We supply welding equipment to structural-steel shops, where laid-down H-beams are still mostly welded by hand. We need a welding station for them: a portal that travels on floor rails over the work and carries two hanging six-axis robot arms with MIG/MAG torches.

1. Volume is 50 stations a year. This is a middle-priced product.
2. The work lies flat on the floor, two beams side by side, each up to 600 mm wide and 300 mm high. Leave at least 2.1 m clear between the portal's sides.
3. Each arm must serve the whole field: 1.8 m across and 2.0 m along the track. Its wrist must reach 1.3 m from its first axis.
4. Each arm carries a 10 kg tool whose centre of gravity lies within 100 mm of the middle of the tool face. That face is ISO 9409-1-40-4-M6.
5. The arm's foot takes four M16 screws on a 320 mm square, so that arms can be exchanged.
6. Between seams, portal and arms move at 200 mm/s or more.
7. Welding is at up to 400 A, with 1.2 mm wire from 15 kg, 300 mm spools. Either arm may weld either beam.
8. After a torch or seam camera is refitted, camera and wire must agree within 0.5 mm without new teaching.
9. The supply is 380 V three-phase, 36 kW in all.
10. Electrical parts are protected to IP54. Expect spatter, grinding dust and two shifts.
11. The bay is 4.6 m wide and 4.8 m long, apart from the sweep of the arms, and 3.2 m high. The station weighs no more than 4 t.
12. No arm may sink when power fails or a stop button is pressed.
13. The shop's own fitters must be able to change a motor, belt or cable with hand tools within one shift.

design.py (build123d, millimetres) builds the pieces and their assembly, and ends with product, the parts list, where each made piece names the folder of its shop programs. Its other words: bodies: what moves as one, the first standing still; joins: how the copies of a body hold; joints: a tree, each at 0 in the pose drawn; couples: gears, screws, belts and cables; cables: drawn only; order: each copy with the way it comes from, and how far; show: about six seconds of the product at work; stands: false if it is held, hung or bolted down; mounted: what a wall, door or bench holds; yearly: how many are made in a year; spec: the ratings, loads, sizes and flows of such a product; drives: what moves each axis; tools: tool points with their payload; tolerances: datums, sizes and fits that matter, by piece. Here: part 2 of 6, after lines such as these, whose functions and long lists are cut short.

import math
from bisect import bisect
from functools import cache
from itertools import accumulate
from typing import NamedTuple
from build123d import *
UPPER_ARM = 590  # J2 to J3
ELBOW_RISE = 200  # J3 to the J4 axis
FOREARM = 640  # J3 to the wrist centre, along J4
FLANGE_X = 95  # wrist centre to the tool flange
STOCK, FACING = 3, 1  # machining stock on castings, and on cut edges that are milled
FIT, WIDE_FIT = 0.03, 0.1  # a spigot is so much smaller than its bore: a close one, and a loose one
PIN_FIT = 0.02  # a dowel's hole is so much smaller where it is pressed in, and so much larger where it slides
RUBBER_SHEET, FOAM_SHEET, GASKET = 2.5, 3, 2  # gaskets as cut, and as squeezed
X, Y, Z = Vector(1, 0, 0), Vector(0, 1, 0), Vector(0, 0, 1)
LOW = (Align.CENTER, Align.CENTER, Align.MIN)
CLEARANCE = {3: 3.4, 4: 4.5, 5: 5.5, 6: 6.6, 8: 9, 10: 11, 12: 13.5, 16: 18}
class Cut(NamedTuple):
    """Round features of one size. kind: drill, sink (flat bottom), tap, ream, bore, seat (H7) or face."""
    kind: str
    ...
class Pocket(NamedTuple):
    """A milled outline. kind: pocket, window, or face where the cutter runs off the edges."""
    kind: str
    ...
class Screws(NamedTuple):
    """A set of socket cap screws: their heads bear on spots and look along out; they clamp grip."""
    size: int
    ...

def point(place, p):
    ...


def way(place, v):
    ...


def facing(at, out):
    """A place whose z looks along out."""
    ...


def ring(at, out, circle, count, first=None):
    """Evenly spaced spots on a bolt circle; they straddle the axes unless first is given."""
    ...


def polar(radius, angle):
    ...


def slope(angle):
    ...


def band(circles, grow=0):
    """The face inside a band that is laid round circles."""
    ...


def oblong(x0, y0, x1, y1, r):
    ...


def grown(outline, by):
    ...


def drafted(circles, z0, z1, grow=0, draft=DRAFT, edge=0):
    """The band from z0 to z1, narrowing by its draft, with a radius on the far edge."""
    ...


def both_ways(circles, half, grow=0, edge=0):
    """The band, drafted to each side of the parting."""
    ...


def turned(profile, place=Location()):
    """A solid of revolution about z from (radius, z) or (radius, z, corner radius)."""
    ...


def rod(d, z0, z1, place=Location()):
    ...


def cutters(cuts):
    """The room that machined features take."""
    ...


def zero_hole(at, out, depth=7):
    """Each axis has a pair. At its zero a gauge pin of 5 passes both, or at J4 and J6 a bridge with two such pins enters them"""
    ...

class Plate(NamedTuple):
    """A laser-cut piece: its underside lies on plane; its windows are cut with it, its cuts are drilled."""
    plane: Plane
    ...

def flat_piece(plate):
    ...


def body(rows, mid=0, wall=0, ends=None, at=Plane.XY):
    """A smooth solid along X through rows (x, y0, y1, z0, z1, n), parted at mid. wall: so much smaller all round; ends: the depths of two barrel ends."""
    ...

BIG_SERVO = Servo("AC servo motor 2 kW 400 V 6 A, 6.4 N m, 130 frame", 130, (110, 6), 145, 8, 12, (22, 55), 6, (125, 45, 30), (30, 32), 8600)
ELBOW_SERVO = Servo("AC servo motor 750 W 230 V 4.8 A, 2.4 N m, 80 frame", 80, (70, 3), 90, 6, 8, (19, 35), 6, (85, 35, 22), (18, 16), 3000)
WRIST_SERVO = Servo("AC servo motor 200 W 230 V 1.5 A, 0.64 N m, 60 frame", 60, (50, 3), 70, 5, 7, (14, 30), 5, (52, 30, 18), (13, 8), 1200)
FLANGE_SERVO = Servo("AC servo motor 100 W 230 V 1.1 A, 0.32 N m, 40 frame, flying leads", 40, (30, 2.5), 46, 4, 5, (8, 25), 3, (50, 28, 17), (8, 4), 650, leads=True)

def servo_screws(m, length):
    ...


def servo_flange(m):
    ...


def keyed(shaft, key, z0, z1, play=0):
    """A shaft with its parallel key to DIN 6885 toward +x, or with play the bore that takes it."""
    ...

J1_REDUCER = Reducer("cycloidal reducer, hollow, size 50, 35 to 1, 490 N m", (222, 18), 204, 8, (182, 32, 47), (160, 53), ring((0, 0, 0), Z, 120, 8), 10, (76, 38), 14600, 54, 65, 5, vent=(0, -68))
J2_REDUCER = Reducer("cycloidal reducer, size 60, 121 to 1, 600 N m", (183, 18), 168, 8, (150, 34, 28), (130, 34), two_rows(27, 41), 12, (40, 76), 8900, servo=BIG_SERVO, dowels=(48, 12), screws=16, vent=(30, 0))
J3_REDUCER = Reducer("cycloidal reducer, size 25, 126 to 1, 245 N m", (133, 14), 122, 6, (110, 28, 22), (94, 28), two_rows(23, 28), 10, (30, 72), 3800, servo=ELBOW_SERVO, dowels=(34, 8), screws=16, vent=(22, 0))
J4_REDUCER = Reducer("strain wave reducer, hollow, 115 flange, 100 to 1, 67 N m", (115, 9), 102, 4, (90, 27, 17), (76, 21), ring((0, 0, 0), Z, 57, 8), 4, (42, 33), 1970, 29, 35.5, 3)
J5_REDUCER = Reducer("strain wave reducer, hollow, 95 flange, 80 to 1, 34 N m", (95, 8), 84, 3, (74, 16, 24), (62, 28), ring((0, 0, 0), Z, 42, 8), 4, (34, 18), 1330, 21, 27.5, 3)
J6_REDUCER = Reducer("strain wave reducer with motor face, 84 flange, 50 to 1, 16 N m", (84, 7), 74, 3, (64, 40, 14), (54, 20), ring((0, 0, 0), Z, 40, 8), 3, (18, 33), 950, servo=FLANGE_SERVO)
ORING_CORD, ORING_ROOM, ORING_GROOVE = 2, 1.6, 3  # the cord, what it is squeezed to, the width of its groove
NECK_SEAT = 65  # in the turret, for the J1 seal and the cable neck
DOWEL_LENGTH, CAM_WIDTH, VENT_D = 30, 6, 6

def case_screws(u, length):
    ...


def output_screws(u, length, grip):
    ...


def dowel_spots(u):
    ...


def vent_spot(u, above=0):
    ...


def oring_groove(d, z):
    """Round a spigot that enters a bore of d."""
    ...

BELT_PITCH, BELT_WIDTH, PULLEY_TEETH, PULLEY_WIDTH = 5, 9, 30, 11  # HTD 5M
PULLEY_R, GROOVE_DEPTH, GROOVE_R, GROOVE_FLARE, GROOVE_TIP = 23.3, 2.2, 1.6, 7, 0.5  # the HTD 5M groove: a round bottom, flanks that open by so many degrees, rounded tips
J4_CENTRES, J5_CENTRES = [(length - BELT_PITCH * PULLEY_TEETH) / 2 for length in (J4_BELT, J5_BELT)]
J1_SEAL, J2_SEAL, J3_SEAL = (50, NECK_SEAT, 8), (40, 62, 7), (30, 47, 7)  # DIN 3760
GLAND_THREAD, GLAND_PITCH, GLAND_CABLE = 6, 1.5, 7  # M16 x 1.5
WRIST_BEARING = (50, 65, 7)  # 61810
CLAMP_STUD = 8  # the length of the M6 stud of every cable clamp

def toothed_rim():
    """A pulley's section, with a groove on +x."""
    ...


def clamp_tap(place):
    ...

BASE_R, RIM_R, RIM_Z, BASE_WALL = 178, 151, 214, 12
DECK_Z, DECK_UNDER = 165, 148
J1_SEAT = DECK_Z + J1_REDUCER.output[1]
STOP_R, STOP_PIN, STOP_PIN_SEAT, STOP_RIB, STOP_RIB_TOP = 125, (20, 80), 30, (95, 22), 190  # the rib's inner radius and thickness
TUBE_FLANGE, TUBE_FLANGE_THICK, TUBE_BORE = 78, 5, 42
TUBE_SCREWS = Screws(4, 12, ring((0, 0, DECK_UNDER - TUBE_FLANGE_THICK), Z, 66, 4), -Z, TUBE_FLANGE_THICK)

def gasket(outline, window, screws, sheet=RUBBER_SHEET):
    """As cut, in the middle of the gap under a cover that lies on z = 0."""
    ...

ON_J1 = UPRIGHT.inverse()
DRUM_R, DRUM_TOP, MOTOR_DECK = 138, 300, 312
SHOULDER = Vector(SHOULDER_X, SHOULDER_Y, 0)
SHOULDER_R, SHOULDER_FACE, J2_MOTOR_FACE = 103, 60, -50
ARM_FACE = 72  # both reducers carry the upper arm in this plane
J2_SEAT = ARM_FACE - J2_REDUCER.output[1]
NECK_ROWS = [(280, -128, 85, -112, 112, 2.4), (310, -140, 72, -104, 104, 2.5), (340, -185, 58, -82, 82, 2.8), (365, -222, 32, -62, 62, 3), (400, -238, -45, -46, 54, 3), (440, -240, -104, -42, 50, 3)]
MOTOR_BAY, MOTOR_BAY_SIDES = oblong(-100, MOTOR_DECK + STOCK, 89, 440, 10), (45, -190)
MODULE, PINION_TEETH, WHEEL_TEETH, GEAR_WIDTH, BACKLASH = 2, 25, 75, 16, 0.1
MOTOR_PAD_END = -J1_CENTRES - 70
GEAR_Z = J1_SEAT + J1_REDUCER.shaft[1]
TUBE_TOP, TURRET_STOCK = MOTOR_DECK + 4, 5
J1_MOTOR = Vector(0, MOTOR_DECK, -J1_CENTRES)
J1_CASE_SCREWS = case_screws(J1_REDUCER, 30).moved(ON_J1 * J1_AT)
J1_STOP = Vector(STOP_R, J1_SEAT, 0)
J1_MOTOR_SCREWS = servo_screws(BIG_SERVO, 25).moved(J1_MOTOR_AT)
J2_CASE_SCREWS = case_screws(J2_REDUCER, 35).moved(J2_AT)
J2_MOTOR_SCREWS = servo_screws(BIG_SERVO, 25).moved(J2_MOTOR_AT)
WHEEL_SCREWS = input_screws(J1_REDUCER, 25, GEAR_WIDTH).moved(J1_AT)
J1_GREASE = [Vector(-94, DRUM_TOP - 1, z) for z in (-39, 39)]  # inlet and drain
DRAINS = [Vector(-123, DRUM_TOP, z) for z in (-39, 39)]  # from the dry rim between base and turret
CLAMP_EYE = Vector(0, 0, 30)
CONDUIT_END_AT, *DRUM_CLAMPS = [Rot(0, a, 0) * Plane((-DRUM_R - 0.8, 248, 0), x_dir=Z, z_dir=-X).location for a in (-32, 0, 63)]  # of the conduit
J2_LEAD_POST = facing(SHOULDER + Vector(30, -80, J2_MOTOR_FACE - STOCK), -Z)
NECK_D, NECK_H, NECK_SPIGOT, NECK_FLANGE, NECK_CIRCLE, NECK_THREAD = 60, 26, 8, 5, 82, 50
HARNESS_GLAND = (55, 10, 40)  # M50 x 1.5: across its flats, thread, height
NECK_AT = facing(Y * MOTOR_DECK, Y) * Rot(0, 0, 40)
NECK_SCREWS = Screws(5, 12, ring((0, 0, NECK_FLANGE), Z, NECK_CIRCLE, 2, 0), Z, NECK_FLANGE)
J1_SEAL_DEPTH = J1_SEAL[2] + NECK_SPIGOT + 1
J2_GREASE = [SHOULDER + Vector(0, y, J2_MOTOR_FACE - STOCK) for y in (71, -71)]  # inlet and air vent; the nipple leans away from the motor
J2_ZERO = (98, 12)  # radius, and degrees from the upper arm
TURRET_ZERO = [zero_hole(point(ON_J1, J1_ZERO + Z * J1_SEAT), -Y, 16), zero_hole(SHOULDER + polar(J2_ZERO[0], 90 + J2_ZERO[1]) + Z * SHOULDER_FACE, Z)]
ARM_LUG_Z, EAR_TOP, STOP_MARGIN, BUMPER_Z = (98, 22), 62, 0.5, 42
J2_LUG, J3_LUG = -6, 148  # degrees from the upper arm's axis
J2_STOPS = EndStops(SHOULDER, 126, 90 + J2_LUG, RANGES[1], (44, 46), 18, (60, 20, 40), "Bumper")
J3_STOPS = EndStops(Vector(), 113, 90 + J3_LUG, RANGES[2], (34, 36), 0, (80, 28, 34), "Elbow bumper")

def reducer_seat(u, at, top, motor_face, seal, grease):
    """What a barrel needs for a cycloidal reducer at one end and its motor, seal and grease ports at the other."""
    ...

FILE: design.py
TURRET_CUTS = [
    Cut("face", [(0, J1_SEAT - TURRET_STOCK - 1, 0)], -Y, 2 * RIM_R + 6, TURRET_STOCK + 1, free=J1_REDUCER.body[0] - 2 * STOCK - 2),
    Cut("seat", [(0, J1_SEAT, 0)], -Y, J1_REDUCER.body[0], J1_REDUCER.body[1] + 6, free=J1_REDUCER.body[0] - 2 * STOCK - 2, lead=1),
    *J1_CASE_SCREWS.taps(), Cut("seat", [J1_STOP], -Y, STOP_PIN[0] - PIN_FIT, STOP_PIN_SEAT),
    Pocket("pocket", Plane((0, MOTOR_DECK + 12, 0), x_dir=X, z_dir=Y), [(26, -35, 9), (46, 1, -10), (58, 39, 9), (57, 170, 10), (-90, 170, 10), (-90, -34, 10)], 12),
    Cut("bore", [J1_MOTOR], Y, BIG_SERVO.spigot[0] + 2 * ORING_GROOVE, ORING_ROOM),
    Cut("seat", [J1_MOTOR - Y * ORING_ROOM], Y, BIG_SERVO.spigot[0], BIG_SERVO.spigot[1] + 2 - ORING_ROOM, lead=0.5),
    Cut("bore", [J1_MOTOR - Y * (BIG_SERVO.spigot[1] + 2)], Y, 60, MOTOR_DECK - GEAR_Z - BIG_SERVO.spigot[1] + 2),
    Cut("seat", [(0, MOTOR_DECK, 0)], Y, NECK_SEAT, J1_SEAL_DEPTH, lead=1), *NECK_SCREWS.moved(NECK_AT).taps(),
    Cut("bore", [(0, MOTOR_DECK - J1_SEAL_DEPTH - 10, 0)], -Y, J1_SEAL[0] + 6, J1_SEAL_DEPTH + 15),  # bored with the reducer's seat; the seal's seat is set from it
    *J1_MOTOR_SCREWS.taps(), Cut("sink", [p + Y * 6 for p in J1_GREASE], Y, 15, 6), Cut("tap", J1_GREASE, Y, 8, 10, pilot=12),
    Cut("drill", DRAINS, Y, 8.5, DRUM_TOP - J1_SEAT + TURRET_STOCK), *map(clamp_tap, [CONDUIT_END_AT, *DRUM_CLAMPS, J2_LEAD_POST]), *J2_STOPS.taps(),
    Cut("face", [SHOULDER + Z * (SHOULDER_FACE + 12)], Z, 2 * SHOULDER_R + 4, 12, free=J2_REDUCER.flange[0] - 2 * STOCK),
    Pocket("pocket", Plane(SHOULDER + Z * (J2_MOTOR_FACE - 12), x_dir=X, z_dir=-Z), grown(servo_flange(BIG_SERVO), 0.5), 12),
    *reducer_seat(J2_REDUCER, SHOULDER, SHOULDER_FACE, J2_MOTOR_FACE, J2_SEAL, J2_GREASE),
    *J2_CASE_SCREWS.taps(), *J2_MOTOR_SCREWS.taps()]


def barrel(r, face, motor_face, motor_r, at):
    """A joint's barrel, widest at the parting."""
    return turned([(0, motor_face - STOCK), (motor_r, motor_face - STOCK, 5), (r + 2, 0), (r, face + STOCK, 2), (0, face + STOCK)], Pos(at))


def barrel_pocket(u, face, at):
    """The reducer's room as cast."""
    seat, rim, r = ARM_FACE - u.output[1], u.flange[0] / 2 - 2, u.body[0] / 2 - STOCK
    floor = seat - u.body[1]
    return turned([(0, floor), (r - 2, floor, 4), (r, seat + STOCK), (rim - 1, seat + STOCK, 3), (rim, face + 15), (0, face + 15)], Pos(at))


@cache
def turret_skin():
    low = J1_SEAT - TURRET_STOCK
    with BuildPart() as skin:
        add(turned([(0, low), (RIM_R, low), (RIM_R, J1_SEAT + 9, 3), (DRUM_R + 1, J1_SEAT + 13, 6), (DRUM_R - 1, DRUM_TOP - 2, 14), (0, DRUM_TOP + 9)], ON_J1))
        add(drafted(oblong(-76, GEAR_Z - 20, 76, MOTOR_DECK + 20, 14), 0, MOTOR_PAD_END, edge=8))  # motor pad
        add(body(NECK_ROWS, at=Plane((0, 0, 0), x_dir=Y, z_dir=Z)))
        add(drafted(oblong(-40, -60, 40, 8, 5), EAR_TOP, 0).moved(J2_STOPS.faces()[1][1]), mode=Mode.SUBTRACT)  # room for the bumper
        add(barrel(SHOULDER_R, SHOULDER_FACE, J2_MOTOR_FACE, 96, SHOULDER))
        add(J2_STOPS.ears())
        add(turned([(0, 0), (RIM_R - STOP_R - 1, 0), (RIM_R - STOP_R - 1, STOP_PIN_SEAT + 6, 5), (0, STOP_PIN_SEAT + 8)], facing(J1_STOP, Y)))  # boss of the stop pin
        add(barrel_pocket(J2_REDUCER, SHOULDER_FACE, SHOULDER), mode=Mode.SUBTRACT)
    return skin.part


def turret_rooms():
    """The gear room under the deck, and the motor's bay in the neck."""
    r, top = J1_REDUCER.body[0] / 2 - STOCK, J1_SEAT + J1_REDUCER.body[1] + 2
    gear_room = turned([(0, J1_SEAT - 40), (r - 4, J1_SEAT - 40), (r, J1_SEAT - STOCK), (r, top, 3), (DRUM_R - 17, top + 3, 8), (DRUM_R - 18, DRUM_TOP - 16, 8), (0, DRUM_TOP - 8)], ON_J1)
    round_ear = [MOTOR_BAY[0], (MOTOR_BAY[0][0], 368, 10), (54, 398, -10), (34, MOTOR_BAY[1][1], 10), *MOTOR_BAY[2:]]
    return gear_room, drafted(round_ear, 0, MOTOR_BAY_SIDES[0], edge=3) + drafted(MOTOR_BAY, 0, MOTOR_BAY_SIDES[1])


def make_turret():
    with BuildPart() as turret:
        add(turret_skin())
        add(list(turret_rooms()), mode=Mode.SUBTRACT)
        add(cutters(TURRET_CUTS + TURRET_ZERO), mode=Mode.SUBTRACT)
    return turret.part


TUBE_LAND, TUBE_ORING, LAND_R = 42, 30, (J1_REDUCER.bore - FIT) / 2  # the land enters the reducer's output and keeps its grease in
TUBE_PROFILE = [(TUBE_BORE / 2 + 1, -TUBE_FLANGE_THICK), (TUBE_FLANGE / 2, -TUBE_FLANGE_THICK), (TUBE_FLANGE / 2, 0), (LAND_R, 0), (LAND_R, TUBE_LAND), ((J1_SEAL[0] - FIT) / 2, TUBE_LAND + 4),
                ((J1_SEAL[0] - FIT) / 2, TUBE_TOP - DECK_UNDER - 2), (J1_SEAL[0] / 2 - 1, TUBE_TOP - DECK_UNDER), (TUBE_BORE / 2 + 1, TUBE_TOP - DECK_UNDER),
                (TUBE_BORE / 2, TUBE_TOP - DECK_UNDER - 1), (TUBE_BORE / 2, 1 - TUBE_FLANGE_THICK)]
TUBE_CUTS = TUBE_SCREWS.moved(Pos(0, 0, -DECK_UNDER)).holes()
# An acetal liner with a flared mouth is pressed into each end of the tube
TUBE_LINER_R, TUBE_LINER_BORE, TUBE_LINER_LENGTH, TUBE_LINER_COLLAR = (TUBE_BORE + 0.06) / 2, 38, 86, (48, 4)
TUBE_LINER_PROFILE = [(TUBE_LINER_BORE / 2, -TUBE_LINER_LENGTH), (TUBE_LINER_R - 0.5, -TUBE_LINER_LENGTH), (TUBE_LINER_R, 2 - TUBE_LINER_LENGTH), (TUBE_LINER_R, 0), (TUBE_LINER_COLLAR[0] / 2, 0),
                      (TUBE_LINER_COLLAR[0] / 2, TUBE_LINER_COLLAR[1]), (TUBE_LINER_COLLAR[0] / 2 - 2.5, TUBE_LINER_COLLAR[1]), (TUBE_LINER_BORE / 2, -1)]
TUBE_MOUTHS = [(Z * TUBE_TOP, Z), (Z * (DECK_UNDER - TUBE_FLANGE_THICK), -Z)]
NECK_EAR, NECK_BORE, NECK_SPIGOT_R = 6, J1_SEAL[0] + 4, (NECK_SEAT - FIT) / 2
NECK_OUTLINE = [circle for side in (1, -1) for circle in ((side * NECK_CIRCLE / 2, 0, NECK_EAR), (0, 0, NECK_SEAT / 2 + 1.5))]
NECK_TAP = Cut("tap", [Z * NECK_H], Z, NECK_THREAD, HARNESS_GLAND[1] + 3, fine=GLAND_PITCH)


def turned_piece(profile, cuts=()):
    with BuildPart() as piece:
        with BuildSketch(Plane.XZ):
            Polygon(*profile, align=None)
        revolve(axis=Axis.Z)
        if cuts:
            add(cutters(cuts), mode=Mode.SUBTRACT)
    return piece.part


def make_guard_tube():
    with BuildPart() as tube:
        add(turned_piece(TUBE_PROFILE, TUBE_CUTS))
        add(oring_groove(J1_REDUCER.bore, TUBE_ORING), mode=Mode.SUBTRACT)
    return tube.part


def neck_profile(thread_bore):
    """The cable neck while its flange is still round."""
    rim, step = NECK_CIRCLE / 2 + NECK_EAR + 0.5, NECK_H - NECK_TAP.depth
    return [(NECK_BORE / 2, -NECK_SPIGOT), (NECK_SPIGOT_R - 0.5, -NECK_SPIGOT), (NECK_SPIGOT_R, 0.5 - NECK_SPIGOT), (NECK_SPIGOT_R, 0), (rim, 0), (rim, NECK_FLANGE),
            (NECK_D / 2, NECK_FLANGE), (NECK_D / 2, NECK_H), (thread_bore / 2, NECK_H), (thread_bore / 2, step), (NECK_BORE / 2, step)]


def make_cable_neck():
    with BuildPart() as neck:
        add(turned_piece(neck_profile(NECK_THREAD), NECK_SCREWS.holes()))
        extrude(band(NECK_OUTLINE), NECK_H, dir=Z, both=True, mode=Mode.INTERSECT)
        add(oring_groove(NECK_SEAT, -NECK_SPIGOT / 2), mode=Mode.SUBTRACT)
    return neck.part


# Each motor's power and encoder cable: its diameter, and its place across the harness
HARNESS = {"J1": [(10, -5.5, -10.5), (6, 12, 6.5)], "J2": [(10, 6, -10.5), (6, 13.5, -2.5)], "J3": [(7, -13, -3), (7, 3.5, 13)],
           "J4": [(6, -12.5, 5.5), (4, -5, 13)], "J5": [(6, 4.5, -1), (4, 3.5, 6)], "J6": [(6, -4, -1), (4, -4, 6)]}
# In the conduit seven of them lie round J6's encoder cable
CONDUIT_LAY = {("J6", 1): Vector(), **{cable: polar(8.5, 40 + 360 * k / 7) for k, cable in enumerate([("J4", 1), ("J3", 1), ("J5", 1), ("J5", 0), ("J6", 0), ("J3", 0), ("J4", 0)])}}


def make_harness_gland():
    flats, thread, height = HARNESS_GLAND
    with BuildPart() as gland:
        add(turned([(0, -thread), (NECK_THREAD / 2, -thread), (NECK_THREAD / 2, 0), (flats / 2 - 0.5, 0), (flats / 2 - 0.5, height, 7), (0, height)]))
        with BuildSketch(Plane.XY, Plane.XY.offset(height / 2 - 2)):
            RegularPolygon(flats / 2, 6, major_radius=False)
        extrude(amount=10)
        add([rod(d + 0.1, -thread, height, Pos(x, -z)) for pair in HARNESS.values() for d, x, z in pair], mode=Mode.SUBTRACT)
    return gland.part


def make_tube_liner():
    return turned_piece(TUBE_LINER_PROFILE)


def spur(teeth):
    """An involute wheel of 20 degrees with a tooth on +x."""
    pitch = MODULE * teeth / 2
    base, tip, root = pitch * math.cos(math.radians(20)), pitch + MODULE, pitch - 1.25 * MODULE
    involute = lambda r: math.sqrt(max(r * r / base / base - 1, 0)) - math.acos(min(base / r, 1))
    half = lambda r: math.degrees((math.pi * MODULE / 2 - BACKLASH) / (2 * pitch) + involute(pitch) - involute(r))
    start, edges = max(base, root), []
    for k in range(teeth):
        a, after = 360 * k / teeth, 360 * (k + 1) / teeth
        for side in (-1, 1):
            edges.append(Edge.make_three_point_arc(*[polar(r, a + side * half(r)) for r in (start, (start + tip) / 2, tip)]))
            if start > root:
                edges.append(Edge.make_line(polar(root, a + side * half(root)), polar(start, a + side * half(start))))
        edges.append(Edge.make_line(polar(tip, a - half(tip)), polar(tip, a + half(tip))))
        edges.append(Edge.make_line(polar(root, a + half(root)), polar(root, after - half(root))))
    return Face(Wire(edges))


PINION_HUB, PINION_LENGTH, WHEEL_BORE, WHEEL_RECESS = 40, 44, 54, 3
PINION_SET_SCREW = Cut("tap", [(0, PINION_HUB / 2, PINION_LENGTH - 10)], Y, 6, (PINION_HUB - BIG_SERVO.shaft[0]) / 2 + 1)
WHEEL_CUTS = WHEEL_SCREWS.moved(Pos(0, 0, -GEAR_Z)).holes()


def make_pinion():
    with BuildPart() as pinion:
        extrude(spur(PINION_TEETH), GEAR_WIDTH + 2, dir=Z)
        add(rod(PINION_HUB, GEAR_WIDTH + 2, PINION_LENGTH))
        add([keyed(BIG_SERVO.shaft[0], BIG_SERVO.key, 0, PINION_LENGTH, 0.02), *cutters([PINION_SET_SCREW])], mode=Mode.SUBTRACT)
    return pinion.part


def make_centre_wheel():
    with BuildPart() as wheel:
        extrude(spur(WHEEL_TEETH), GEAR_WIDTH, dir=Z)
        add(rod(J1_REDUCER.shaft[0] + 12, -WHEEL_RECESS, 0))
        add([rod(J1_REDUCER.shaft[0] + FIT, -WHEEL_RECESS, 0), rod(WHEEL_BORE, 0, GEAR_WIDTH), *cutters(WHEEL_CUTS)], mode=Mode.SUBTRACT)
    return wheel.part


# ---------------------------------------------------------------- upper arm: J2 at the origin, J3 along x
ARM_PARTING, ARM_WALL, ARM_HUBS = 106, 8, (92, 70)
ARM_ROWS = [(-ARM_HUBS[0], -90, 92, 70, 150, 5), (60, -76, 98, 71, 158, 5), (130, -48, 106, 75, 170, 4.5), (200, -29, 112, 79, 178, 4), (300, -17, 112, 81, 181, 4),
            (400, -16, 105, 79, 178, 4), (480, -28, 95, 75, 170, 4.5), (540, -55, 84, 71, 160, 5), (UPPER_ARM + ARM_HUBS[1], -68, 72, 70, 152, 5)]
SHOULDER_DISH, SHOULDER_FLOOR = [(88, 33, 22), (-2, 0, 69)], 114
ELBOW_DISH, ELBOW_FLOOR = [(UPPER_ARM, 1, 52), (522, 31, 19)], 114
DISH_FLARE = 12  # degrees
CONDUIT_WELLS = [(92, 35, 29), (518, 32, 26)]  # where the harness enters and leaves the hollow
CONDUIT_CLAMPS = [Pos(46, 42, SHOULDER_FLOOR) * Rot(0, 0, -8), Pos(549, 22, ELBOW_FLOOR) * Rot(0, 0, -25)]
CREASE, CREASE_DEPTH, CREASE_RIB = [(140, 100), (190, 83), (255, 70), (380, 31), (487, -16), (545, -52)], 3, (11, 2.5)  # the rib along it: width where its flanks start, 34 above the parting, and height
CROSS_RIB, ARM_BOSS = [(445, 66, 4), (441, 0, 4)], (Vector(152, 37, 179), 18)
SHOULDER_CLOCK = 11  # the rows of screws lean so many degrees
J2_OUT_AT = Pos(0, 0, J2_SEAT) * Rot(0, 0, SHOULDER_CLOCK)
J3_SEAT = ARM_FACE - J3_REDUCER.output[1]
J3_OUT_AT = Pos(UPPER_ARM, 0, J3_SEAT)
# Tightened to 55 and 35 kN (110 and 60 N m), these press their washers on the casting with 180 and 160 MPa, and hold 2300 and 1050 N m by friction.
J2_OUT_SCREWS = output_screws(J2_REDUCER, 50, 29).moved(J2_OUT_AT)
J3_OUT_SCREWS = output_screws(J3_REDUCER, 45, 30).moved(J3_OUT_AT)
HUB_FACE = ARM_FACE - 4
# Each hub is centred by its seat on the reducer's output, and clocked by one diamond pin whose lands bear across the radius
ARM_PINS = [(point(at, dowel_spots(u)[0]), way(at, X), u.dowels[1]) for u, at in ((J2_REDUCER, J2_OUT_AT), (J3_REDUCER, J3_OUT_AT))]
ARM_VENTS = [point(at, vent_spot(u, floor - ARM_FACE)) for u, at, floor in ((J2_REDUCER, J2_OUT_AT, SHOULDER_FLOOR), (J3_REDUCER, J3_OUT_AT, ELBOW_FLOOR))]  # grease leaves here once it has passed the reducer
J3_ZERO = (76, 168)  # radius, and degrees from the upper arm
ARM_ZERO = [zero_hole(p + Z * HUB_FACE, -Z, ARM_PARTING - HUB_FACE) for p in (polar(*J2_ZERO), polar(*J3_ZERO) + X * UPPER_ARM)]
ARM_TOOLING = Cut("drill", [(104, 46, HUB_FACE), (506, 32, HUB_FACE)], -Z, 8.5, ARM_PARTING - HUB_FACE)  # it is screwed to its fixtures by these
UPPER_ARM_CUTS = [
    *[cut for x, u, r in ((0, J2_REDUCER, ARM_HUBS[0]), (UPPER_ARM, J3_REDUCER, ARM_HUBS[1])) for cut in (
        Cut("face", [(x, 0, HUB_FACE - STOCK)], -Z, 2 * r, STOCK), Cut("seat", [(x, 0, HUB_FACE)], -Z, u.output[0], ARM_FACE - HUB_FACE, lead=1))],
    *[Cut("ream", [p], -Z, d - PIN_FIT, DOWEL_LENGTH / 2 + 2) for p, _, d in ARM_PINS],
    *J2_OUT_SCREWS.washer_seats(sink=14), *J3_OUT_SCREWS.washer_seats(sink=13), Cut("tap", ARM_VENTS, Z, 8, 11, pilot=SHOULDER_FLOOR - ARM_FACE - 10), *map(clamp_tap, CONDUIT_CLAMPS)]


@cache
def upper_arm_skin():
    with BuildPart() as skin:
        add(body(ARM_ROWS, ARM_PARTING, ends=ARM_HUBS))
        crease = Edge.make_spline([Vector(x, y, ARM_PARTING + 34) for x, y in CREASE])
        beyond = Face(Wire([crease, *Wire.make_polygon([crease @ 1, crease @ 1 + Y * 200, crease @ 0 + Y * 40, crease @ 0], close=False).edges()]))
        add(Solid.extrude(Face.extrude(crease.trim(0.08, 0.9).moved(Pos(0, -CREASE_RIB[0])), Y * 2 * CREASE_RIB[0]), Vector(0, 4, 60)) & body(ARM_ROWS, ARM_PARTING, -CREASE_RIB[1]))
        add(Solid.extrude(beyond, Vector(0, -4, 60)) - body(ARM_ROWS, ARM_PARTING, CREASE_DEPTH) - drafted(CROSS_RIB, ARM_PARTING + 40, ARM_PARTING + 80), mode=Mode.SUBTRACT)
        add(turned([(0, -15), (ARM_BOSS[1] / 2 + 1, -15), (ARM_BOSS[1] / 2, 0, 2), (0, 0)], Pos(ARM_BOSS[0])))
        for x, r in ((0, ARM_HUBS[0] - 8), (UPPER_ARM, ARM_HUBS[1] - 7)):  # pads for the reducers
            add(turned([(0, HUB_FACE - STOCK), (r - 1, HUB_FACE - STOCK), (r + 1, ARM_PARTING - 4), (0, ARM_PARTING - 4)], Pos(x, 0, 0)))
        add([stops.arm_lug().moved(Pos(x, 0, 0) * Rot(0, 0, angle)) for x, angle, stops in ((0, J2_LUG, J2_STOPS), (UPPER_ARM, J3_LUG, J3_STOPS))])
        for dish, floor in ((SHOULDER_DISH, SHOULDER_FLOOR), (ELBOW_DISH, ELBOW_FLOOR)):
            add(drafted(dish, floor + 70, floor, 70 * slope(DISH_FLARE), DISH_FLARE, edge=5), mode=Mode.SUBTRACT)
    return skin.part


def conduit_wells():
    return [turned([(0, ARM_PARTING - 10), (r - 1, ARM_PARTING - 10, 6), (r, ARM_PARTING), (r - 3, 200), (0, 200)], Pos(x, y, 0)) for x, y, r in CONDUIT_WELLS]


@cache
def upper_arm_room():
    rows = [(102, 4, 66, 92, 154, 2.5), (140, -34, 104, 77, 170, 3.5), *ARM_ROWS[3:6], (470, -18, 94, 77, 168, 3.5), (510, 4, 60, 92, 152, 2.5)]
    with BuildPart() as room:
        add(body(rows, ARM_PARTING, ARM_WALL + 1))
        add(conduit_wells())
    return room.part


def make_upper_arm():
    with BuildPart() as arm:
        add(upper_arm_skin())
        add(upper_arm_room(), mode=Mode.SUBTRACT)
        add(cutters([*UPPER_ARM_CUTS, *ARM_ZERO, ARM_TOOLING]), mode=Mode.SUBTRACT)
    return arm.part


# ---------------------------------------------------------------- elbow housing: J3 at the origin, J4 along x above it
ELBOW_R, ELBOW_FACE, J3_MOTOR_FACE, ELBOW_WALL = 75, 62, -36, 7
ELBOW_BACK, J4_SEAT, ELBOW_SIDE, ELBOW_COVER_TOP, COVER_WALL = 76, 284, 74, 120, 3
J4_AXIS = Vector(0, ELBOW_RISE, 0)
BOX_ROWS = [(ELBOW_BACK - STOCK, 138, 262, -56, 56, 4.5), (105, 129, 271, -63, 63, 4), (200, 126, 274, -66, 66, 3.6), (255, 127, 273, -69, 69, 2.6), (J4_SEAT + STOCK, 128, 272, -71, 71, 2)]
STRUT_ROWS = [(10, -68, 62, -30, 54, 4), (70, -100, 40, -33, 56, 4), (135, -114, 26, -42, 58, 4), (205, -103, 28, -52, 59, 4), (280, -66, 30, -50, 54, 4)]
STRUT_AT = Plane((0, 0, 0), x_dir=(1, 1, 0), z_dir=Z)
STRUT_PAD = [(146, 40, 8), (126, 24, 8)]
ELBOW_COVER = [(216, 152, 28), (246, 180, 18), (244, 242, 20), (128, 240, 20), (122, 174, 16), (170, 144, 18)]
ELBOW_WINDOW = oblong(116, 163, 257, 237, 8)
CABLE_BAY = Vector(184, 156, ELBOW_SIDE)
CONDUIT_D, CONDUIT_BORE, CONDUIT_END = 31, 26, (20, 12)  # NW 26, of which the eight cables of J3 to J6 fill 38 %; the socket and the seal of its end fitting
BUNDLE_D, NOTCH_R, COVER_DRAFT, PORT_ANGLE = 16, CONDUIT_D / 2 + 2, 3, 56
COVER_RIM = ELBOW_SIDE + GASKET
CONDUIT_PORT = Vector(*ELBOW_COVER[-1][:2], COVER_RIM + NOTCH_R) + polar(28, PORT_ANGLE + 90) - polar(ELBOW_COVER[-1][2] - NOTCH_R * slope(COVER_DRAFT), PORT_ANGLE)
CONDUIT_WAY = way(Rot(0, 0, PORT_ANGLE) * Rot(0, COVER_DRAFT, 0), X)
PORT_AT = Plane(CONDUIT_PORT, x_dir=polar(1, PORT_ANGLE + 90), z_dir=CONDUIT_WAY).location  # on the cover's wall, z inward
FEEDER_PADS, FEEDER_PAD_Y = (135, 190), 280
REAR_PLATE_THICK, BRACKET_THICK, BRACKET_EAR, SHIM = 6, 10, 10, 1
REAR_AT = Plane(J4_AXIS + X * (ELBOW_BACK - GASKET), x_dir=Y, z_dir=-X).location
GLAND_SPOTS = [Vector(x, -14, REAR_PLATE_THICK) for x in (-18, 18)]  # shut until the user draws leads through them
FAR_PAD, FAR_SIDE = oblong(108, 172, 262, 228, 24), -72
J3_GLANDS, HOSE_POST = [Vector(x, 188, FAR_SIDE) for x in (128, 158)], Vector(238, 210, FAR_SIDE)
CABLE_POST = Vector(222, ELBOW_RISE, -58)  # holds the wrist's cables on J4

J3_AT = Pos(0, 0, J3_SEAT)
J3_MOTOR_AT = Pos(0, 0, J3_MOTOR_FACE) * Rot(0, 0, 90)
J4_AT = facing(J4_AXIS + X * J4_SEAT, X)
J4_PULLEY_X = J4_SEAT - J4_REDUCER.shaft[1]
J4_MOTOR_X = J4_PULLEY_X - WRIST_SERVO.shaft[1] - 1
J4_MOTOR_AT = Plane((J4_MOTOR_X, ELBOW_RISE, J4_CENTRES), x_dir=-Z, z_dir=X).location
J3_CASE_SCREWS = case_screws(J3_REDUCER, 25).moved(J3_AT)
J3_MOTOR_SCREWS = servo_screws(ELBOW_SERVO, 20).moved(J3_MOTOR_AT)
J3_GREASE = [Vector(x, 0, J3_MOTOR_FACE) for x in (-49, 49)]
J4_CASE_SCREWS = case_screws(J4_REDUCER, 20).moved(J4_AT)
J4_MOTOR_SCREWS = servo_screws(WRIST_SERVO, 16).moved(J4_MOTOR_AT)
BRACKET_SCREWS = Screws(4, 20, [(J4_MOTOR_X + BRACKET_THICK / 2, ELBOW_RISE + y, ELBOW_SIDE + SHIM + BRACKET_EAR) for y in (-45, 45)], Z, BRACKET_EAR + SHIM)
ELBOW_COVER_SCREWS = Screws(4, 16, [(x, y, ELBOW_SIDE + 8) for x, y in ((130, 248), (246, 248), (243, 156), (204, 135))], Z, 8)
REAR_SCREWS = Screws(4, 16, [(x, y, REAR_PLATE_THICK) for x in (-47, 47) for y in (-34, 34)], Z, REAR_PLATE_THICK)
J4_ZERO_X, BRIDGE = 294, 26  # the forearm's hole, and the pitch of the gauge's two pins
J3_ZERO_BOSS = polar(J3_ZERO[0], 90 + J3_ZERO[1])

ELBOW_ZERO = [zero_hole(J3_ZERO_BOSS + Z * ELBOW_FACE, Z, 9), zero_hole(J4_AXIS + Vector(J4_ZERO_X - BRIDGE, 0, FAR_SIDE), -Z, 9)]
ELBOW_TOOLING = Cut("drill", [(84, 28, ELBOW_FACE)], Z, 8.5, ELBOW_FACE - J3_MOTOR_FACE + STOCK)  # it is screwed to its fixtures by this and by the glands' holes
ELBOW_CUTS = [
    Pocket("face", Plane.XY.offset(ELBOW_SIDE + STOCK), oblong(95, 112, 278, 275, 1), STOCK),
    Cut("bore", [CABLE_BAY], Z, 34, 30),
    *BRACKET_SCREWS.taps(), *ELBOW_COVER_SCREWS.taps(),
    Cut("face", [Z * (ELBOW_FACE + STOCK)], Z, 2 * ELBOW_R + 4, STOCK, free=J3_REDUCER.flange[0] - 2 * STOCK),
    Cut("face", [Z * (J3_MOTOR_FACE - STOCK)], -Z, 2 * ELBOW_R, STOCK),
    Pocket("face", Plane(Z * (FAR_SIDE - STOCK), x_dir=X, z_dir=-Z), oblong(104, -232, 266, -168, 1), STOCK),
    Cut("tap", J3_GLANDS, -Z, 16, 19, fine=GLAND_PITCH), Cut("tap", [HOSE_POST], -Z, 10, 15), Cut("tap", [(CABLE_POST.X, CABLE_POST.Y, FAR_SIDE)], -Z, 6, CABLE_POST.Z - FAR_SIDE),
    *reducer_seat(J3_REDUCER, Vector(), ELBOW_FACE, J3_MOTOR_FACE, J3_SEAL, J3_GREASE),
    *J3_CASE_SCREWS.taps(), *J3_MOTOR_SCREWS.taps(), *J3_STOPS.taps(),
    Cut("face", [J4_AXIS + X * (J4_SEAT + STOCK + 1)], X, 152, STOCK + 1, free=J4_REDUCER.body[0] - 2 * STOCK - 2),
    Cut("seat", [J4_AXIS + X * J4_SEAT], X, J4_REDUCER.body[0], J4_REDUCER.body[1] + 3, free=J4_REDUCER.body[0] - 2 * STOCK - 2, lead=1),
    *J4_CASE_SCREWS.taps(),
    Pocket("pocket", Plane(J4_AXIS + X * (ELBOW_BACK - STOCK - 6), x_dir=Y, z_dir=-X), oblong(-66, -62, 72, 62, 10), STOCK + 6),
    *REAR_SCREWS.over_gasket().moved(REAR_AT).taps(),
    Cut("tap", [(x, FEEDER_PAD_Y, 0) for x in FEEDER_PADS], Y, 6, 7, pilot=3)]


@cache
def elbow_skin():
    with BuildPart() as skin:
        add(body(BOX_ROWS))
        add(body(STRUT_ROWS, at=STRUT_AT))
        add(barrel(ELBOW_R, ELBOW_FACE, J3_MOTOR_FACE, 70, Vector()))
        add([*J3_STOPS.ears(), drafted(oblong(-8, -8, 8, 8, 7), 0, ELBOW_FACE - 1, edge=1).moved(Pos(J3_ZERO_BOSS))])
        add(drafted(STRUT_PAD, 30, ELBOW_FACE - 1, edge=2))
        add(drafted(ELBOW_COVER, 0, ELBOW_SIDE + STOCK, grow=6))  # seat of the cover
        add(drafted(FAR_PAD, -30, FAR_SIDE - STOCK, grow=2))
        add([turned([(0, -20), (14, -20), (11, -0.5), (0, 0)], facing((x, FEEDER_PAD_Y, 0), Y)) for x in FEEDER_PADS])
        add(barrel_pocket(J3_REDUCER, ELBOW_FACE, Vector()), mode=Mode.SUBTRACT)
    return skin.part


def elbow_openings():
    """The side window, the back opening and the J4 bore, as cast."""
    r = J4_REDUCER.body[0] / 2 - STOCK
    return [drafted(ELBOW_WINDOW, 20, ELBOW_SIDE + 25, grow=2),
            both_ways(oblong(ELBOW_BACK - 30, ELBOW_RISE - 39, 110, ELBOW_RISE + 39, 8), 38, edge=6),
            turned([(0, -45), (r, -45), (r, STOCK), (r - 2, 30), (0, 34)], J4_AT)]


@cache
def elbow_room():
    box = [(ELBOW_BACK + 16, 135, 265, -58, 58, 4), *BOX_ROWS[1:3], (J4_SEAT - 27, 128, 272, -68, 68, 2.6)]
    strut = [(92, -102, 30, -34, 55, 3.5), *STRUT_ROWS[2:4], (262, -72, 28, -48, 52, 4)]
    with BuildPart() as room:
        add(body(box, wall=ELBOW_WALL + 1))
        add(body(strut, wall=ELBOW_WALL, at=STRUT_AT))
        add(elbow_openings())
    return room.part


def make_elbow_housing():
    with BuildPart() as housing:
        add(elbow_skin())
        add(elbow_room(), mode=Mode.SUBTRACT)
        add(cutters([*ELBOW_CUTS, *ELBOW_ZERO, ELBOW_TOOLING]), mode=Mode.SUBTRACT)
    return housing.part


def notch(grow=0):
    """Open to the rim, so that the cover lifts off the conduit."""
    return band([(0, 0, NOTCH_R), (0, -2 * NOTCH_R, NOTCH_R)], grow)


def make_elbow_cover():
    bosses = [rod(13, ELBOW_SIDE, ELBOW_COVER_TOP, Pos(x, y, 0)) for x, y, _ in ELBOW_COVER_SCREWS.spots]
    with BuildPart() as cover:
        add(drafted(ELBOW_COVER, COVER_RIM, ELBOW_COVER_TOP, draft=COVER_DRAFT, edge=5))
        add(drafted(ELBOW_COVER, COVER_RIM, ELBOW_COVER_TOP - COVER_WALL, -COVER_WALL, draft=COVER_DRAFT, edge=2) - bosses, mode=Mode.SUBTRACT)
        add(cutters(ELBOW_COVER_SCREWS.holes(sink=ELBOW_COVER_TOP - COVER_RIM)), mode=Mode.SUBTRACT)
        extrude(notch().moved(PORT_AT), 2 * COVER_WALL, dir=CONDUIT_WAY, both=True, mode=Mode.SUBTRACT)
    return cover.part


def make_grommet():
    with BuildPart() as grommet:  # its ribs grip the corrugation; they are left out
        extrude(notch(), COVER_WALL, dir=Z)
        extrude(notch(2.5), 2, dir=-Z)
        extrude(notch(2.5).moved(Pos(0, 0, COVER_WALL)), 2, dir=Z)
        split(bisect_by=Plane.XZ.offset(NOTCH_R), keep=Keep.BOTTOM)
        add(rod(CONDUIT_D + 0.1, -2, COVER_WALL + 2), mode=Mode.SUBTRACT)
    return grommet.part


REAR_PLATE = Plate(Plane.XY, oblong(-55, -45, 55, 45, 12), REAR_PLATE_THICK, [*REAR_SCREWS.holes(), Cut("tap", GLAND_SPOTS, Z, 16, REAR_PLATE_THICK, fine=GLAND_PITCH)])
REAR_GASKET = gasket(REAR_PLATE.outline, oblong(-39, -38, 39, 38, 6), REAR_SCREWS)
ELBOW_GASKET = gasket(ELBOW_COVER, [(176, 156, 18), (228, 152, 4), (243, 156, -6), (246, 180, 12), (254, 234, 4), (246, 248, -7), (228, 248, 4), (122, 232, 7), (122, 169, 7)],
                      ELBOW_COVER_SCREWS, FOAM_SHEET)  # soft enough for a plastic cover
EAR_Z = ELBOW_SIDE + SHIM - J4_CENTRES
J4_BRACKET = Plate(Plane(J4_AXIS + Vector(J4_MOTOR_X, 0, J4_CENTRES), x_dir=Y, z_dir=X),
                   [(28, -28, 4), (35, EAR_Z - 3, -3), (49, EAR_Z + 1, 1), (49, EAR_Z + BRACKET_EAR - 1, 1), (35, EAR_Z + BRACKET_EAR + 3, -3), (28, 28, 4),
                    (-28, 28, 4), (-35, EAR_Z + BRACKET_EAR + 3, -3), (-49, EAR_Z + BRACKET_EAR - 1, 1), (-49, EAR_Z + 1, 1), (-35, EAR_Z - 3, -3), (-28, -28, 4)], BRACKET_THICK,
                   [Cut("seat", [J4_MOTOR_AT.position], -X, WRIST_SERVO.spigot[0], BRACKET_THICK + 0.5, lead=0.5), *J4_MOTOR_SCREWS.taps(through=BRACKET_THICK), *BRACKET_SCREWS.holes()])


def make_rear_plate():
    return flat_piece(REAR_PLATE)


def make_rear_gasket():
    return flat_piece(REAR_GASKET)


def make_elbow_gasket():
    return flat_piece(ELBOW_GASKET)


def make_j4_motor_bracket():
    return flat_piece(J4_BRACKET)


HOSE_D, HOSE_EYE = 34, Vector(0, 0, 80)


def make_hose_holder():
    with BuildPart() as holder:
        add(turned([(0, -10), (5, -10), (5, 0), (14, 0), (14, 8), (8, 8), (8, HOSE_EYE.Z - 22), (0, HOSE_EYE.Z - 22)]))
        add(turned([(HOSE_D / 2 + 4, -12), (HOSE_D / 2 + 10, -12), (HOSE_D / 2 + 10, 12), (HOSE_D / 2 + 4, 12)], facing(HOSE_EYE, X)))
    return holder.part


def stud_clamp(d, height):
    with BuildPart() as clamp:  # its hinged half and the soft insert that grips are left out
        add(turned([(0, -CLAMP_STUD), (3, -CLAMP_STUD), (3, 0), (6.5, 0), (6.5, height - d / 2 - 2), (0, height - d / 2 - 2)]))
        add(turned([(d / 2 + 1, -7), (d / 2 + 5, -7, 1), (d / 2 + 5, 7, 1), (d / 2 + 1, 7)], facing(Z * height, X)))
    return clamp.part


def make_conduit_clamp():
    return stud_clamp(CONDUIT_D, CLAMP_EYE.Z)


def make_conduit_end():
    socket, seal = CONDUIT_END
    eye = facing(CLAMP_EYE, X)
    with BuildPart() as fitting:
        add([make_conduit_clamp(), rod(CONDUIT_D + 6, -seal, socket, eye)])
        add(rod(CONDUIT_D + 1, 0, socket, eye), mode=Mode.SUBTRACT)
        add([rod(HARNESS[axis][k][0] + 0.1, -seal, 0, eye * Pos(place)) for (axis, k), place in CONDUIT_LAY.items()], mode=Mode.SUBTRACT)
    return fitting.part


def make_cable_post():
    return stud_clamp(BUNDLE_D, -CABLE_POST.Z)


def make_shim():
    with BuildPart() as shim:  # sets the belt's tension
        add(turned([(2.15, 0), (4.5, 0), (4.5, SHIM), (2.15, SHIM)]))
    return shim.part


def pulley_profile(u):
    """The blank of a reducer's pulley: it stands on the input shaft's end, and its spigot enters the shaft."""
    spigot, bore = (u.bore - FIT) / 2, u.bore / 2 - 2.5
    return [(bore, -3), (spigot - 0.5, -3), (spigot, -2.5), (spigot, 0), (PULLEY_R, 0), (PULLEY_R, PULLEY_WIDTH), (bore, PULLEY_WIDTH)]


def pulley_screws(u):
    return Screws(u.in_screw, 16, ring((0, 0, PULLEY_WIDTH), Z, u.in_circle, 4), Z, PULLEY_WIDTH)


def reducer_pulley(u):
    with BuildPart() as pulley:
        add(turned(pulley_profile(u)))
        extrude(Face(Wire.make_circle(PULLEY_R + 1)) - toothed_rim(), PULLEY_WIDTH, dir=Z, mode=Mode.SUBTRACT)
        add(cutters(pulley_screws(u).holes()), mode=Mode.SUBTRACT)
    return pulley.part


def make_j4_pulley():
    return reducer_pulley(J4_REDUCER)


def make_j5_pulley():
    return reducer_pulley(J5_REDUCER)


# ---------------------------------------------------------------- forearm: J4 along x, from where J3 lies
WRIST_CENTRE = Vector(FOREARM, 0, 0)
EYE_R, FORK_HALF, FORK_ROOT, FOREARM_SIDE, FOREARM_COVER_TOP = 60, 46, 520, 78, 104
FOREARM_OUTLINE = [(FOREARM, 0, EYE_R), (385, -606, 700), (338, 57, 36), (324, 16, 22), (425, -327, -330)]
FOREARM_RIM, BAY_FLOOR, CHEEK_SEAT = 11, 64, 60
HUB_X, J4_OUT_X = J4_SEAT + 2, J4_SEAT + J4_REDUCER.output[1]
J4_FLANGE_D, J4_FLANGE_THICK, J4_FLANGE_BORE, LINER_COLLAR, HUB_WALL = 120, 11, 36, 8, 10
HUB_ROWS = [(HUB_X - STOCK, -72, 72, -72, 72, 2), (318, -72, 75, -72, 72, 2), (338, -54, 80, -70, 70, 2.3), (354, -24, 82, -66, 66, 2.6), (374, -2, 82, -60, 60, 3), (400, 16, 80, -54, 54, 3)]
J5_SLOPE = 12  # degrees from the forearm's axis to the belt
J5_MOTOR = WRIST_CENTRE + polar(J5_CENTRES, 180 - J5_SLOPE)
CAP_D = 95
MOTOR_PLATE_THICK, CAP_BORE = 6, 86
TRUNNION_D, TRUNNION_FLANGE, TRUNNION_THICK = 58, 80, 6

J4_OUT_AT = facing(X * J4_SEAT, X)
J5_AT = Pos(WRIST_CENTRE + Z * (CHEEK_SEAT + J5_REDUCER.flange[1])) * Rot(180, 0, 0)
J5_PULLEY_Z = J5_AT.position.Z + J5_REDUCER.shaft[1]
J5_MOTOR_AT = Pos(J5_MOTOR + Z * BAY_FLOOR)
J4_FLANGE_AT = facing(X * J4_OUT_X, X)
J4_OUT_SCREWS = output_screws(J4_REDUCER, 14, 6).moved(J4_OUT_AT)
HUB_HEADS, HUB_SQUARE = J4_OUT_X + J4_FLANGE_THICK + HUB_WALL, 37.5  # four screws draw the forearm onto its flange
HUB_SCREWS = Screws(6, 20, [(HUB_HEADS, y, z) for z in (HUB_SQUARE, -HUB_SQUARE) for y in (HUB_SQUARE, -HUB_SQUARE)], X, HUB_WALL)
HUB_DOWEL, HUB_DOWEL_SIZE, HUB_DOWEL_SEAT = Vector(J4_OUT_X + J4_FLANGE_THICK, -45, 26), (5, 16), 10
DRIVER_HOLES = Cut("drill", [Vector(FORK_ROOT + 3, y, z) for _, y, z in HUB_SCREWS.spots if y > 0], X, 12, 18)  # the upper screws and their driver pass the fork's root
BAY_CLAMP, BAY_CLAMP_EYE = Pos(520, 30, -BAY_FLOOR) * Rot(180, 0, 12), 18
WRIST_PLUG_AT, WRIST_PLUG = Pos(566, 30, -BAY_FLOOR) * Rot(180, 0, 0), (32, 16, 28)  # where the J6 motor's leads are plugged in
J5_ZERO_R = EYE_R - FOREARM_RIM / 2
FOREARM_ZERO = [zero_hole((J4_ZERO_X, 0, -73), -Z, 8), zero_hole((FOREARM + J5_ZERO_R, 0, -FOREARM_SIDE), -Z, FOREARM_SIDE - FORK_HALF + 1)]
J5_CASE_SCREWS = Screws(3, 16, ring(J5_AT.position, Z, J5_REDUCER.circle, J5_REDUCER.screws), Z, J5_REDUCER.flange[1])
J5_MOTOR_SCREWS = servo_screws(WRIST_SERVO, 12).moved(J5_MOTOR_AT)
MOTOR_PLATE_SCREWS = Screws(4, 14, [J5_MOTOR + Vector(x, y - drop, BAY_FLOOR + MOTOR_PLATE_THICK) for x, drop in ((-46, 0), (54, 4)) for y in (-17, 17)], Z, MOTOR_PLATE_THICK)
TRUNNION_SCREWS = Screws(4, 14, ring(WRIST_CENTRE - Z * (CHEEK_SEAT + TRUNNION_THICK), Z, 70, 4), -Z, TRUNNION_THICK)
COVER_SPOTS = [(309, 50), (372, 87), (466, 83), (560, 68), (682, 33), (640, -54), (575, -27), (400, 8)]
COVER_SCREWS = {side: Screws(4, 30, [(x, y, side * (FOREARM_SIDE + 20)) for x, y in COVER_SPOTS], Z * side, 20) for side in (1, -1)}
MOTOR_OPENING = (J5_MOTOR.X - 36, J5_MOTOR.Y - 32, J5_MOTOR.X + 44, J5_MOTOR.Y + 32)
HAND_WINDOW = oblong(330, 18, 480, 72, 12)


def mirrored(outline):
    """The outline as it is seen from -z."""
    return [(x, -y, r) for x, y, r in outline[::-1]]


FOREARM_CUTS = [
    *[cut for side, outline in ((1, FOREARM_OUTLINE), (-1, mirrored(FOREARM_OUTLINE))) for cut in (
        Pocket("face", Plane(Z * side * (FOREARM_SIDE + STOCK), x_dir=X, z_dir=Z * side), oblong(292, -100, FOREARM + EYE_R + 5, 100, 1), STOCK + GASKET),
        Pocket("pocket", Plane(Z * side * FOREARM_SIDE, x_dir=X, z_dir=Z * side), grown(outline, -FOREARM_RIM), FOREARM_SIDE - BAY_FLOOR),
        Cut("bore", [WRIST_CENTRE + Z * side * BAY_FLOOR], Z * side, J5_REDUCER.flange[0] + 2, BAY_FLOOR - CHEEK_SEAT),
        *COVER_SCREWS[side].over_gasket().taps(),
        *[Pocket("pocket", Plane(Z * side * (BAY_FLOOR + 4), x_dir=X, z_dir=Z * side), oblong(HUB_HEADS, y - 12, HUB_HEADS + 30, y + 12, 7), BAY_FLOOR + 10 - HUB_SQUARE) for y in (-HUB_SQUARE, HUB_SQUARE)])],
    Cut("seat", [WRIST_CENTRE + Z * CHEEK_SEAT], Z, J5_REDUCER.body[0], CHEEK_SEAT - FORK_HALF + 1, lead=0.5),
    Cut("seat", [WRIST_CENTRE - Z * CHEEK_SEAT], -Z, TRUNNION_D, CHEEK_SEAT - FORK_HALF + 1, lead=0.5),
    Pocket("window", Plane.XY.offset(BAY_FLOOR), oblong(*MOTOR_OPENING, 5), 18),
    *J5_CASE_SCREWS.taps(through=CHEEK_SEAT - FORK_HALF), *MOTOR_PLATE_SCREWS.taps(through=14), *TRUNNION_SCREWS.taps(through=CHEEK_SEAT - FORK_HALF),
    Cut("face", [X * (HUB_X - STOCK - 1)], -X, 154, STOCK + 1, free=80),
    Cut("seat", [X * HUB_X], -X, J4_FLANGE_D, J4_OUT_X + J4_FLANGE_THICK - HUB_X, free=80, lead=1),
    *HUB_SCREWS.holes(), Cut("ream", [HUB_DOWEL], -X, HUB_DOWEL_SIZE[0] + FIT, 7), clamp_tap(BAY_CLAMP), clamp_tap(WRIST_PLUG_AT)]


@cache
def forearm_skin():
    with BuildPart() as skin:
        add(both_ways(FOREARM_OUTLINE, FOREARM_SIDE + STOCK, grow=3))
        add(body(HUB_ROWS))
    return skin.part


def forearm_openings():
    """The hand holes of both sides and the hub's bore, as cast."""
    bore = turned([(0, -40), (52, -36), (56, -STOCK), (56, 27), (0, 30)], facing(X * HUB_X, X))
    return [drafted(oblong(*MOTOR_OPENING, 12), 30, FOREARM_SIDE + 25, grow=-2), drafted(HAND_WINDOW, -30, -FOREARM_SIDE - 25, grow=1), bore]


def fork_gap():
    return both_ways(oblong(FORK_ROOT, -90, FOREARM + 90, 110, 10), FORK_HALF, edge=6)


@cache
def forearm_room():
    beam = [(496, 19, 14), (496, 62, 14), (400, 62, 24), (345, 58, 26), (350, 25, 14)]
    hub = [(306, -48, 48, -48, 48, 2), (318, -49, 52, -49, 49, 2), (332, -45, 64, -50, 50, 2.2), (346, -26, 70, -50, 50, 2.4), (366, 0, 72, -46, 46, 2.8), (390, 18, 70, -42, 42, 3)]
    with BuildPart() as room:
        add(both_ways(beam, BAY_FLOOR - 10, edge=6))
        add(body(hub))
        add(forearm_openings())
        add([rod(36 if y < 0 else 24, -HUB_WALL - STOCK + 0.5, 24 if y < 0 else STOCK, facing((x, y, z), X)) for x, y, z in HUB_SCREWS.spots], mode=Mode.SUBTRACT)  # bosses
    return room.part


def make_forearm():
    with BuildPart() as forearm:
        add(forearm_skin())
        add([forearm_room(), fork_gap()], mode=Mode.SUBTRACT)
        add(cutters([*FOREARM_CUTS, DRIVER_HOLES, *FOREARM_ZERO]), mode=Mode.SUBTRACT)
    return forearm.part


def forearm_cover_cuts(side):
    out = Z * side
    return [Pocket("face", Plane(out * (FOREARM_SIDE - 2), x_dir=X, z_dir=-out), oblong(292, -100, FOREARM + EYE_R + 5, 100, 1), 2),
            Cut("seat", [WRIST_CENTRE + out * FOREARM_COVER_TOP], out, CAP_BORE, 7, lead=0.5), *COVER_SCREWS[side].holes(sink=7)]


@cache
def forearm_cover_blank(side):
    """The skin and the room of a forearm cover."""
    rim, top = side * (FOREARM_SIDE - 2), side * FOREARM_COVER_TOP
    bosses = [turned([(0, rim - side), (6.5, rim - side), (7.5, top), (0, top)], Pos(x, y, 0)) for x, y in COVER_SPOTS]
    return drafted(FOREARM_OUTLINE, rim, top, draft=3, edge=10), drafted(FOREARM_OUTLINE, rim, top - side * 4.5, -5, draft=3, edge=6) - bosses


def forearm_cover(side):
    skin, room = forearm_cover_blank(side)
    with BuildPart() as cover:
        add(skin)
        add([room, *cutters(forearm_cover_cuts(side))], mode=Mode.SUBTRACT)
    return cover.part


COVER_GASKET = gasket(FOREARM_OUTLINE, grown(FOREARM_OUTLINE, -FOREARM_RIM), COVER_SCREWS[1])


def make_cover_gasket():
    return flat_piece(COVER_GASKET)


def make_cable_clamp():
    return stud_clamp(BUNDLE_D, BAY_CLAMP_EYE)


def make_wrist_plug():
    with BuildPart() as plug:  # both pairs are drawn mated, as one with their holder
        Box(*WRIST_PLUG, align=LOW)
        fillet(plug.edges().filter_by(Axis.X), 3)
        add(rod(6, -CLAMP_STUD, 0))
    return plug.part


def make_cup_plug():
    r = (DRIVER_HOLES.d + 0.16) / 2  # its thin wall gives as it is pressed in
    return turned_piece([(0, -4), (r - 0.5, -4), (r, -3.5), (r, 0), (r - 0.8, 0), (r - 0.8, -3.2), (0, -3.2)])


def make_belt_cover():
    return forearm_cover(1)


def make_cable_cover():
    return forearm_cover(-1)


CAP_R = (CAP_BORE + 0.09) / 2  # pressed in
CAP_PROFILE = [(0, -1), (CAP_BORE / 2 - 3, -1), (CAP_BORE / 2 - 3, -4), (CAP_BORE / 2 - 0.3, -4), (CAP_R, -3), (CAP_R, 0),
               (CAP_D / 2, 0), (CAP_D / 2, 1.5), (CAP_D / 2 - 5, 4), (0, 4)]
J4_FLANGE_PROFILE = [(J4_FLANGE_BORE / 2 + 0.5, 0), (J4_REDUCER.output[0] / 2, 0), (J4_REDUCER.output[0] / 2, -2.5), (J4_REDUCER.output[0] / 2 + 0.5, -3), ((J4_FLANGE_D - WIDE_FIT) / 2, -3),
                     ((J4_FLANGE_D - WIDE_FIT) / 2, J4_FLANGE_THICK - 1), (J4_FLANGE_D / 2 - 1, J4_FLANGE_THICK), (J4_FLANGE_BORE / 2 - 3, J4_FLANGE_THICK),
                     (J4_FLANGE_BORE / 2 - 3, LINER_COLLAR), (J4_FLANGE_BORE / 2, LINER_COLLAR), (J4_FLANGE_BORE / 2, 0.5)]
J4_FLANGE_CUTS = [*J4_OUT_SCREWS.moved(J4_FLANGE_AT.inverse()).holes(sink=J4_FLANGE_THICK - J4_OUT_SCREWS.grip),
                  *HUB_SCREWS.moved(J4_FLANGE_AT.inverse()).taps(through=J4_FLANGE_THICK + 3), Cut("ream", [point(J4_FLANGE_AT.inverse(), HUB_DOWEL)], Z, HUB_DOWEL_SIZE[0] - PIN_FIT, HUB_DOWEL_SEAT)]
LINER_R = (J4_FLANGE_BORE - WIDE_FIT) / 2  # its collar is shut in between flange and reducer
LINER_PROFILE = [(9, -72), (11, -72), (11, 0), (LINER_R, 0), (LINER_R, LINER_COLLAR - 0.5), (LINER_R - 0.5, LINER_COLLAR), (13, LINER_COLLAR), (9, 2)]
WRIST_HALF = 43
# The reducer alone locates the wrist along J5: the bearing's inner ring slides on its journal, and the shoulder stands clear of it.
BEARING_FLOAT, JOURNAL_R = 0.7, (WRIST_BEARING[0] - PIN_FIT) / 2
JOURNAL_ROOT, JOURNAL_END = CHEEK_SEAT - WRIST_HALF - BEARING_FLOAT, CHEEK_SEAT - WRIST_HALF + WRIST_BEARING[2]
TRUNNION_PROFILE = [(21, -TRUNNION_THICK), (TRUNNION_FLANGE / 2, -TRUNNION_THICK), (TRUNNION_FLANGE / 2, 0), ((TRUNNION_D - FIT) / 2, 0),
                    ((TRUNNION_D - FIT) / 2, CHEEK_SEAT - FORK_HALF - 1), (TRUNNION_D / 2 - 2, CHEEK_SEAT - FORK_HALF + 1), (TRUNNION_D / 2 - 2, JOURNAL_ROOT),
                    (JOURNAL_R, JOURNAL_ROOT), (JOURNAL_R, JOURNAL_END - 0.5), (JOURNAL_R - 0.5, JOURNAL_END), (20, JOURNAL_END), (20, 1 - TRUNNION_THICK)]
TRUNNION_AT = Pos(WRIST_CENTRE - Z * CHEEK_SEAT)
TRUNNION_CUTS = TRUNNION_SCREWS.moved(TRUNNION_AT.inverse()).holes()
J5_PLATE = Plate(Plane(J5_MOTOR_AT.position), [(60, -25, 5), (60, 17, 5), (26, 26, 5), (-52, 24, 5), (-52, -24, 5), (26, -26, 5)], MOTOR_PLATE_THICK, J5_MOTOR_SCREWS.taps(through=MOTOR_PLATE_THICK)
                 + [Cut("drill", [J5_MOTOR_AT.position + Z * MOTOR_PLATE_THICK], Z, WRIST_SERVO.spigot[0] + 0.4, MOTOR_PLATE_THICK + 0.5)],
                 [[(p.X - J5_MOTOR.X + dx, p.Y - J5_MOTOR.Y, CLEARANCE[4] / 2) for dx in (2, -2)] for p in MOTOR_PLATE_SCREWS.spots])  # slots tension the belt


def make_wrist_cap():
    return turned_piece(CAP_PROFILE)


def make_j4_flange():
    return turned_piece(J4_FLANGE_PROFILE, J4_FLANGE_CUTS)


def make_cable_liner():
    return turned_piece(LINER_PROFILE)


def make_trunnion():
    return turned_piece(TRUNNION_PROFILE, TRUNNION_CUTS)


def make_j5_motor_plate():
    return flat_piece(J5_PLATE)


# ---------------------------------------------------------------- wrist: J5 along z, J6 along x
WRIST_BACK, WRIST_R, MOTOR_ROOM, FLANGE_D, FLANGE_THICK = -76, 43, 58, 80, 10
J6_SEAT = FLANGE_X - FLANGE_THICK - J6_REDUCER.output[1]
J6_AT = facing(X * J6_SEAT, X)
J6_MOTOR_AT = Plane(X * (J6_SEAT - J6_REDUCER.body[1]), x_dir=-Z, z_dir=X).location
J5_OUT_AT = Pos(-WRIST_CENTRE) * J5_AT
J5_OUT_Z = J5_AT.position.Z - J5_REDUCER.output[1]
J5_OUT_SCREWS = output_screws(J5_REDUCER, 14, 7).moved(J5_OUT_AT)
J6_CASE_SCREWS = case_screws(J6_REDUCER, 14).moved(J6_AT)
J6_MOTOR_SCREWS = servo_screws(FLANGE_SERVO, 12).moved(J6_MOTOR_AT)
BACK_CAP_SCREWS = Screws(3, 10, ring(X * (WRIST_BACK - 4), X, 66, 4), -X, 4)
BEARING_FLOOR = -WRIST_HALF + WRIST_BEARING[2]
J6_ZERO_X = FLANGE_X - 10.5  # the tool flange's hole
WRIST_ZERO = [zero_hole((J5_ZERO_R, 0, -WRIST_R), -Z), zero_hole((J6_ZERO_X - BRIDGE, WRIST_R, 0), Y)]
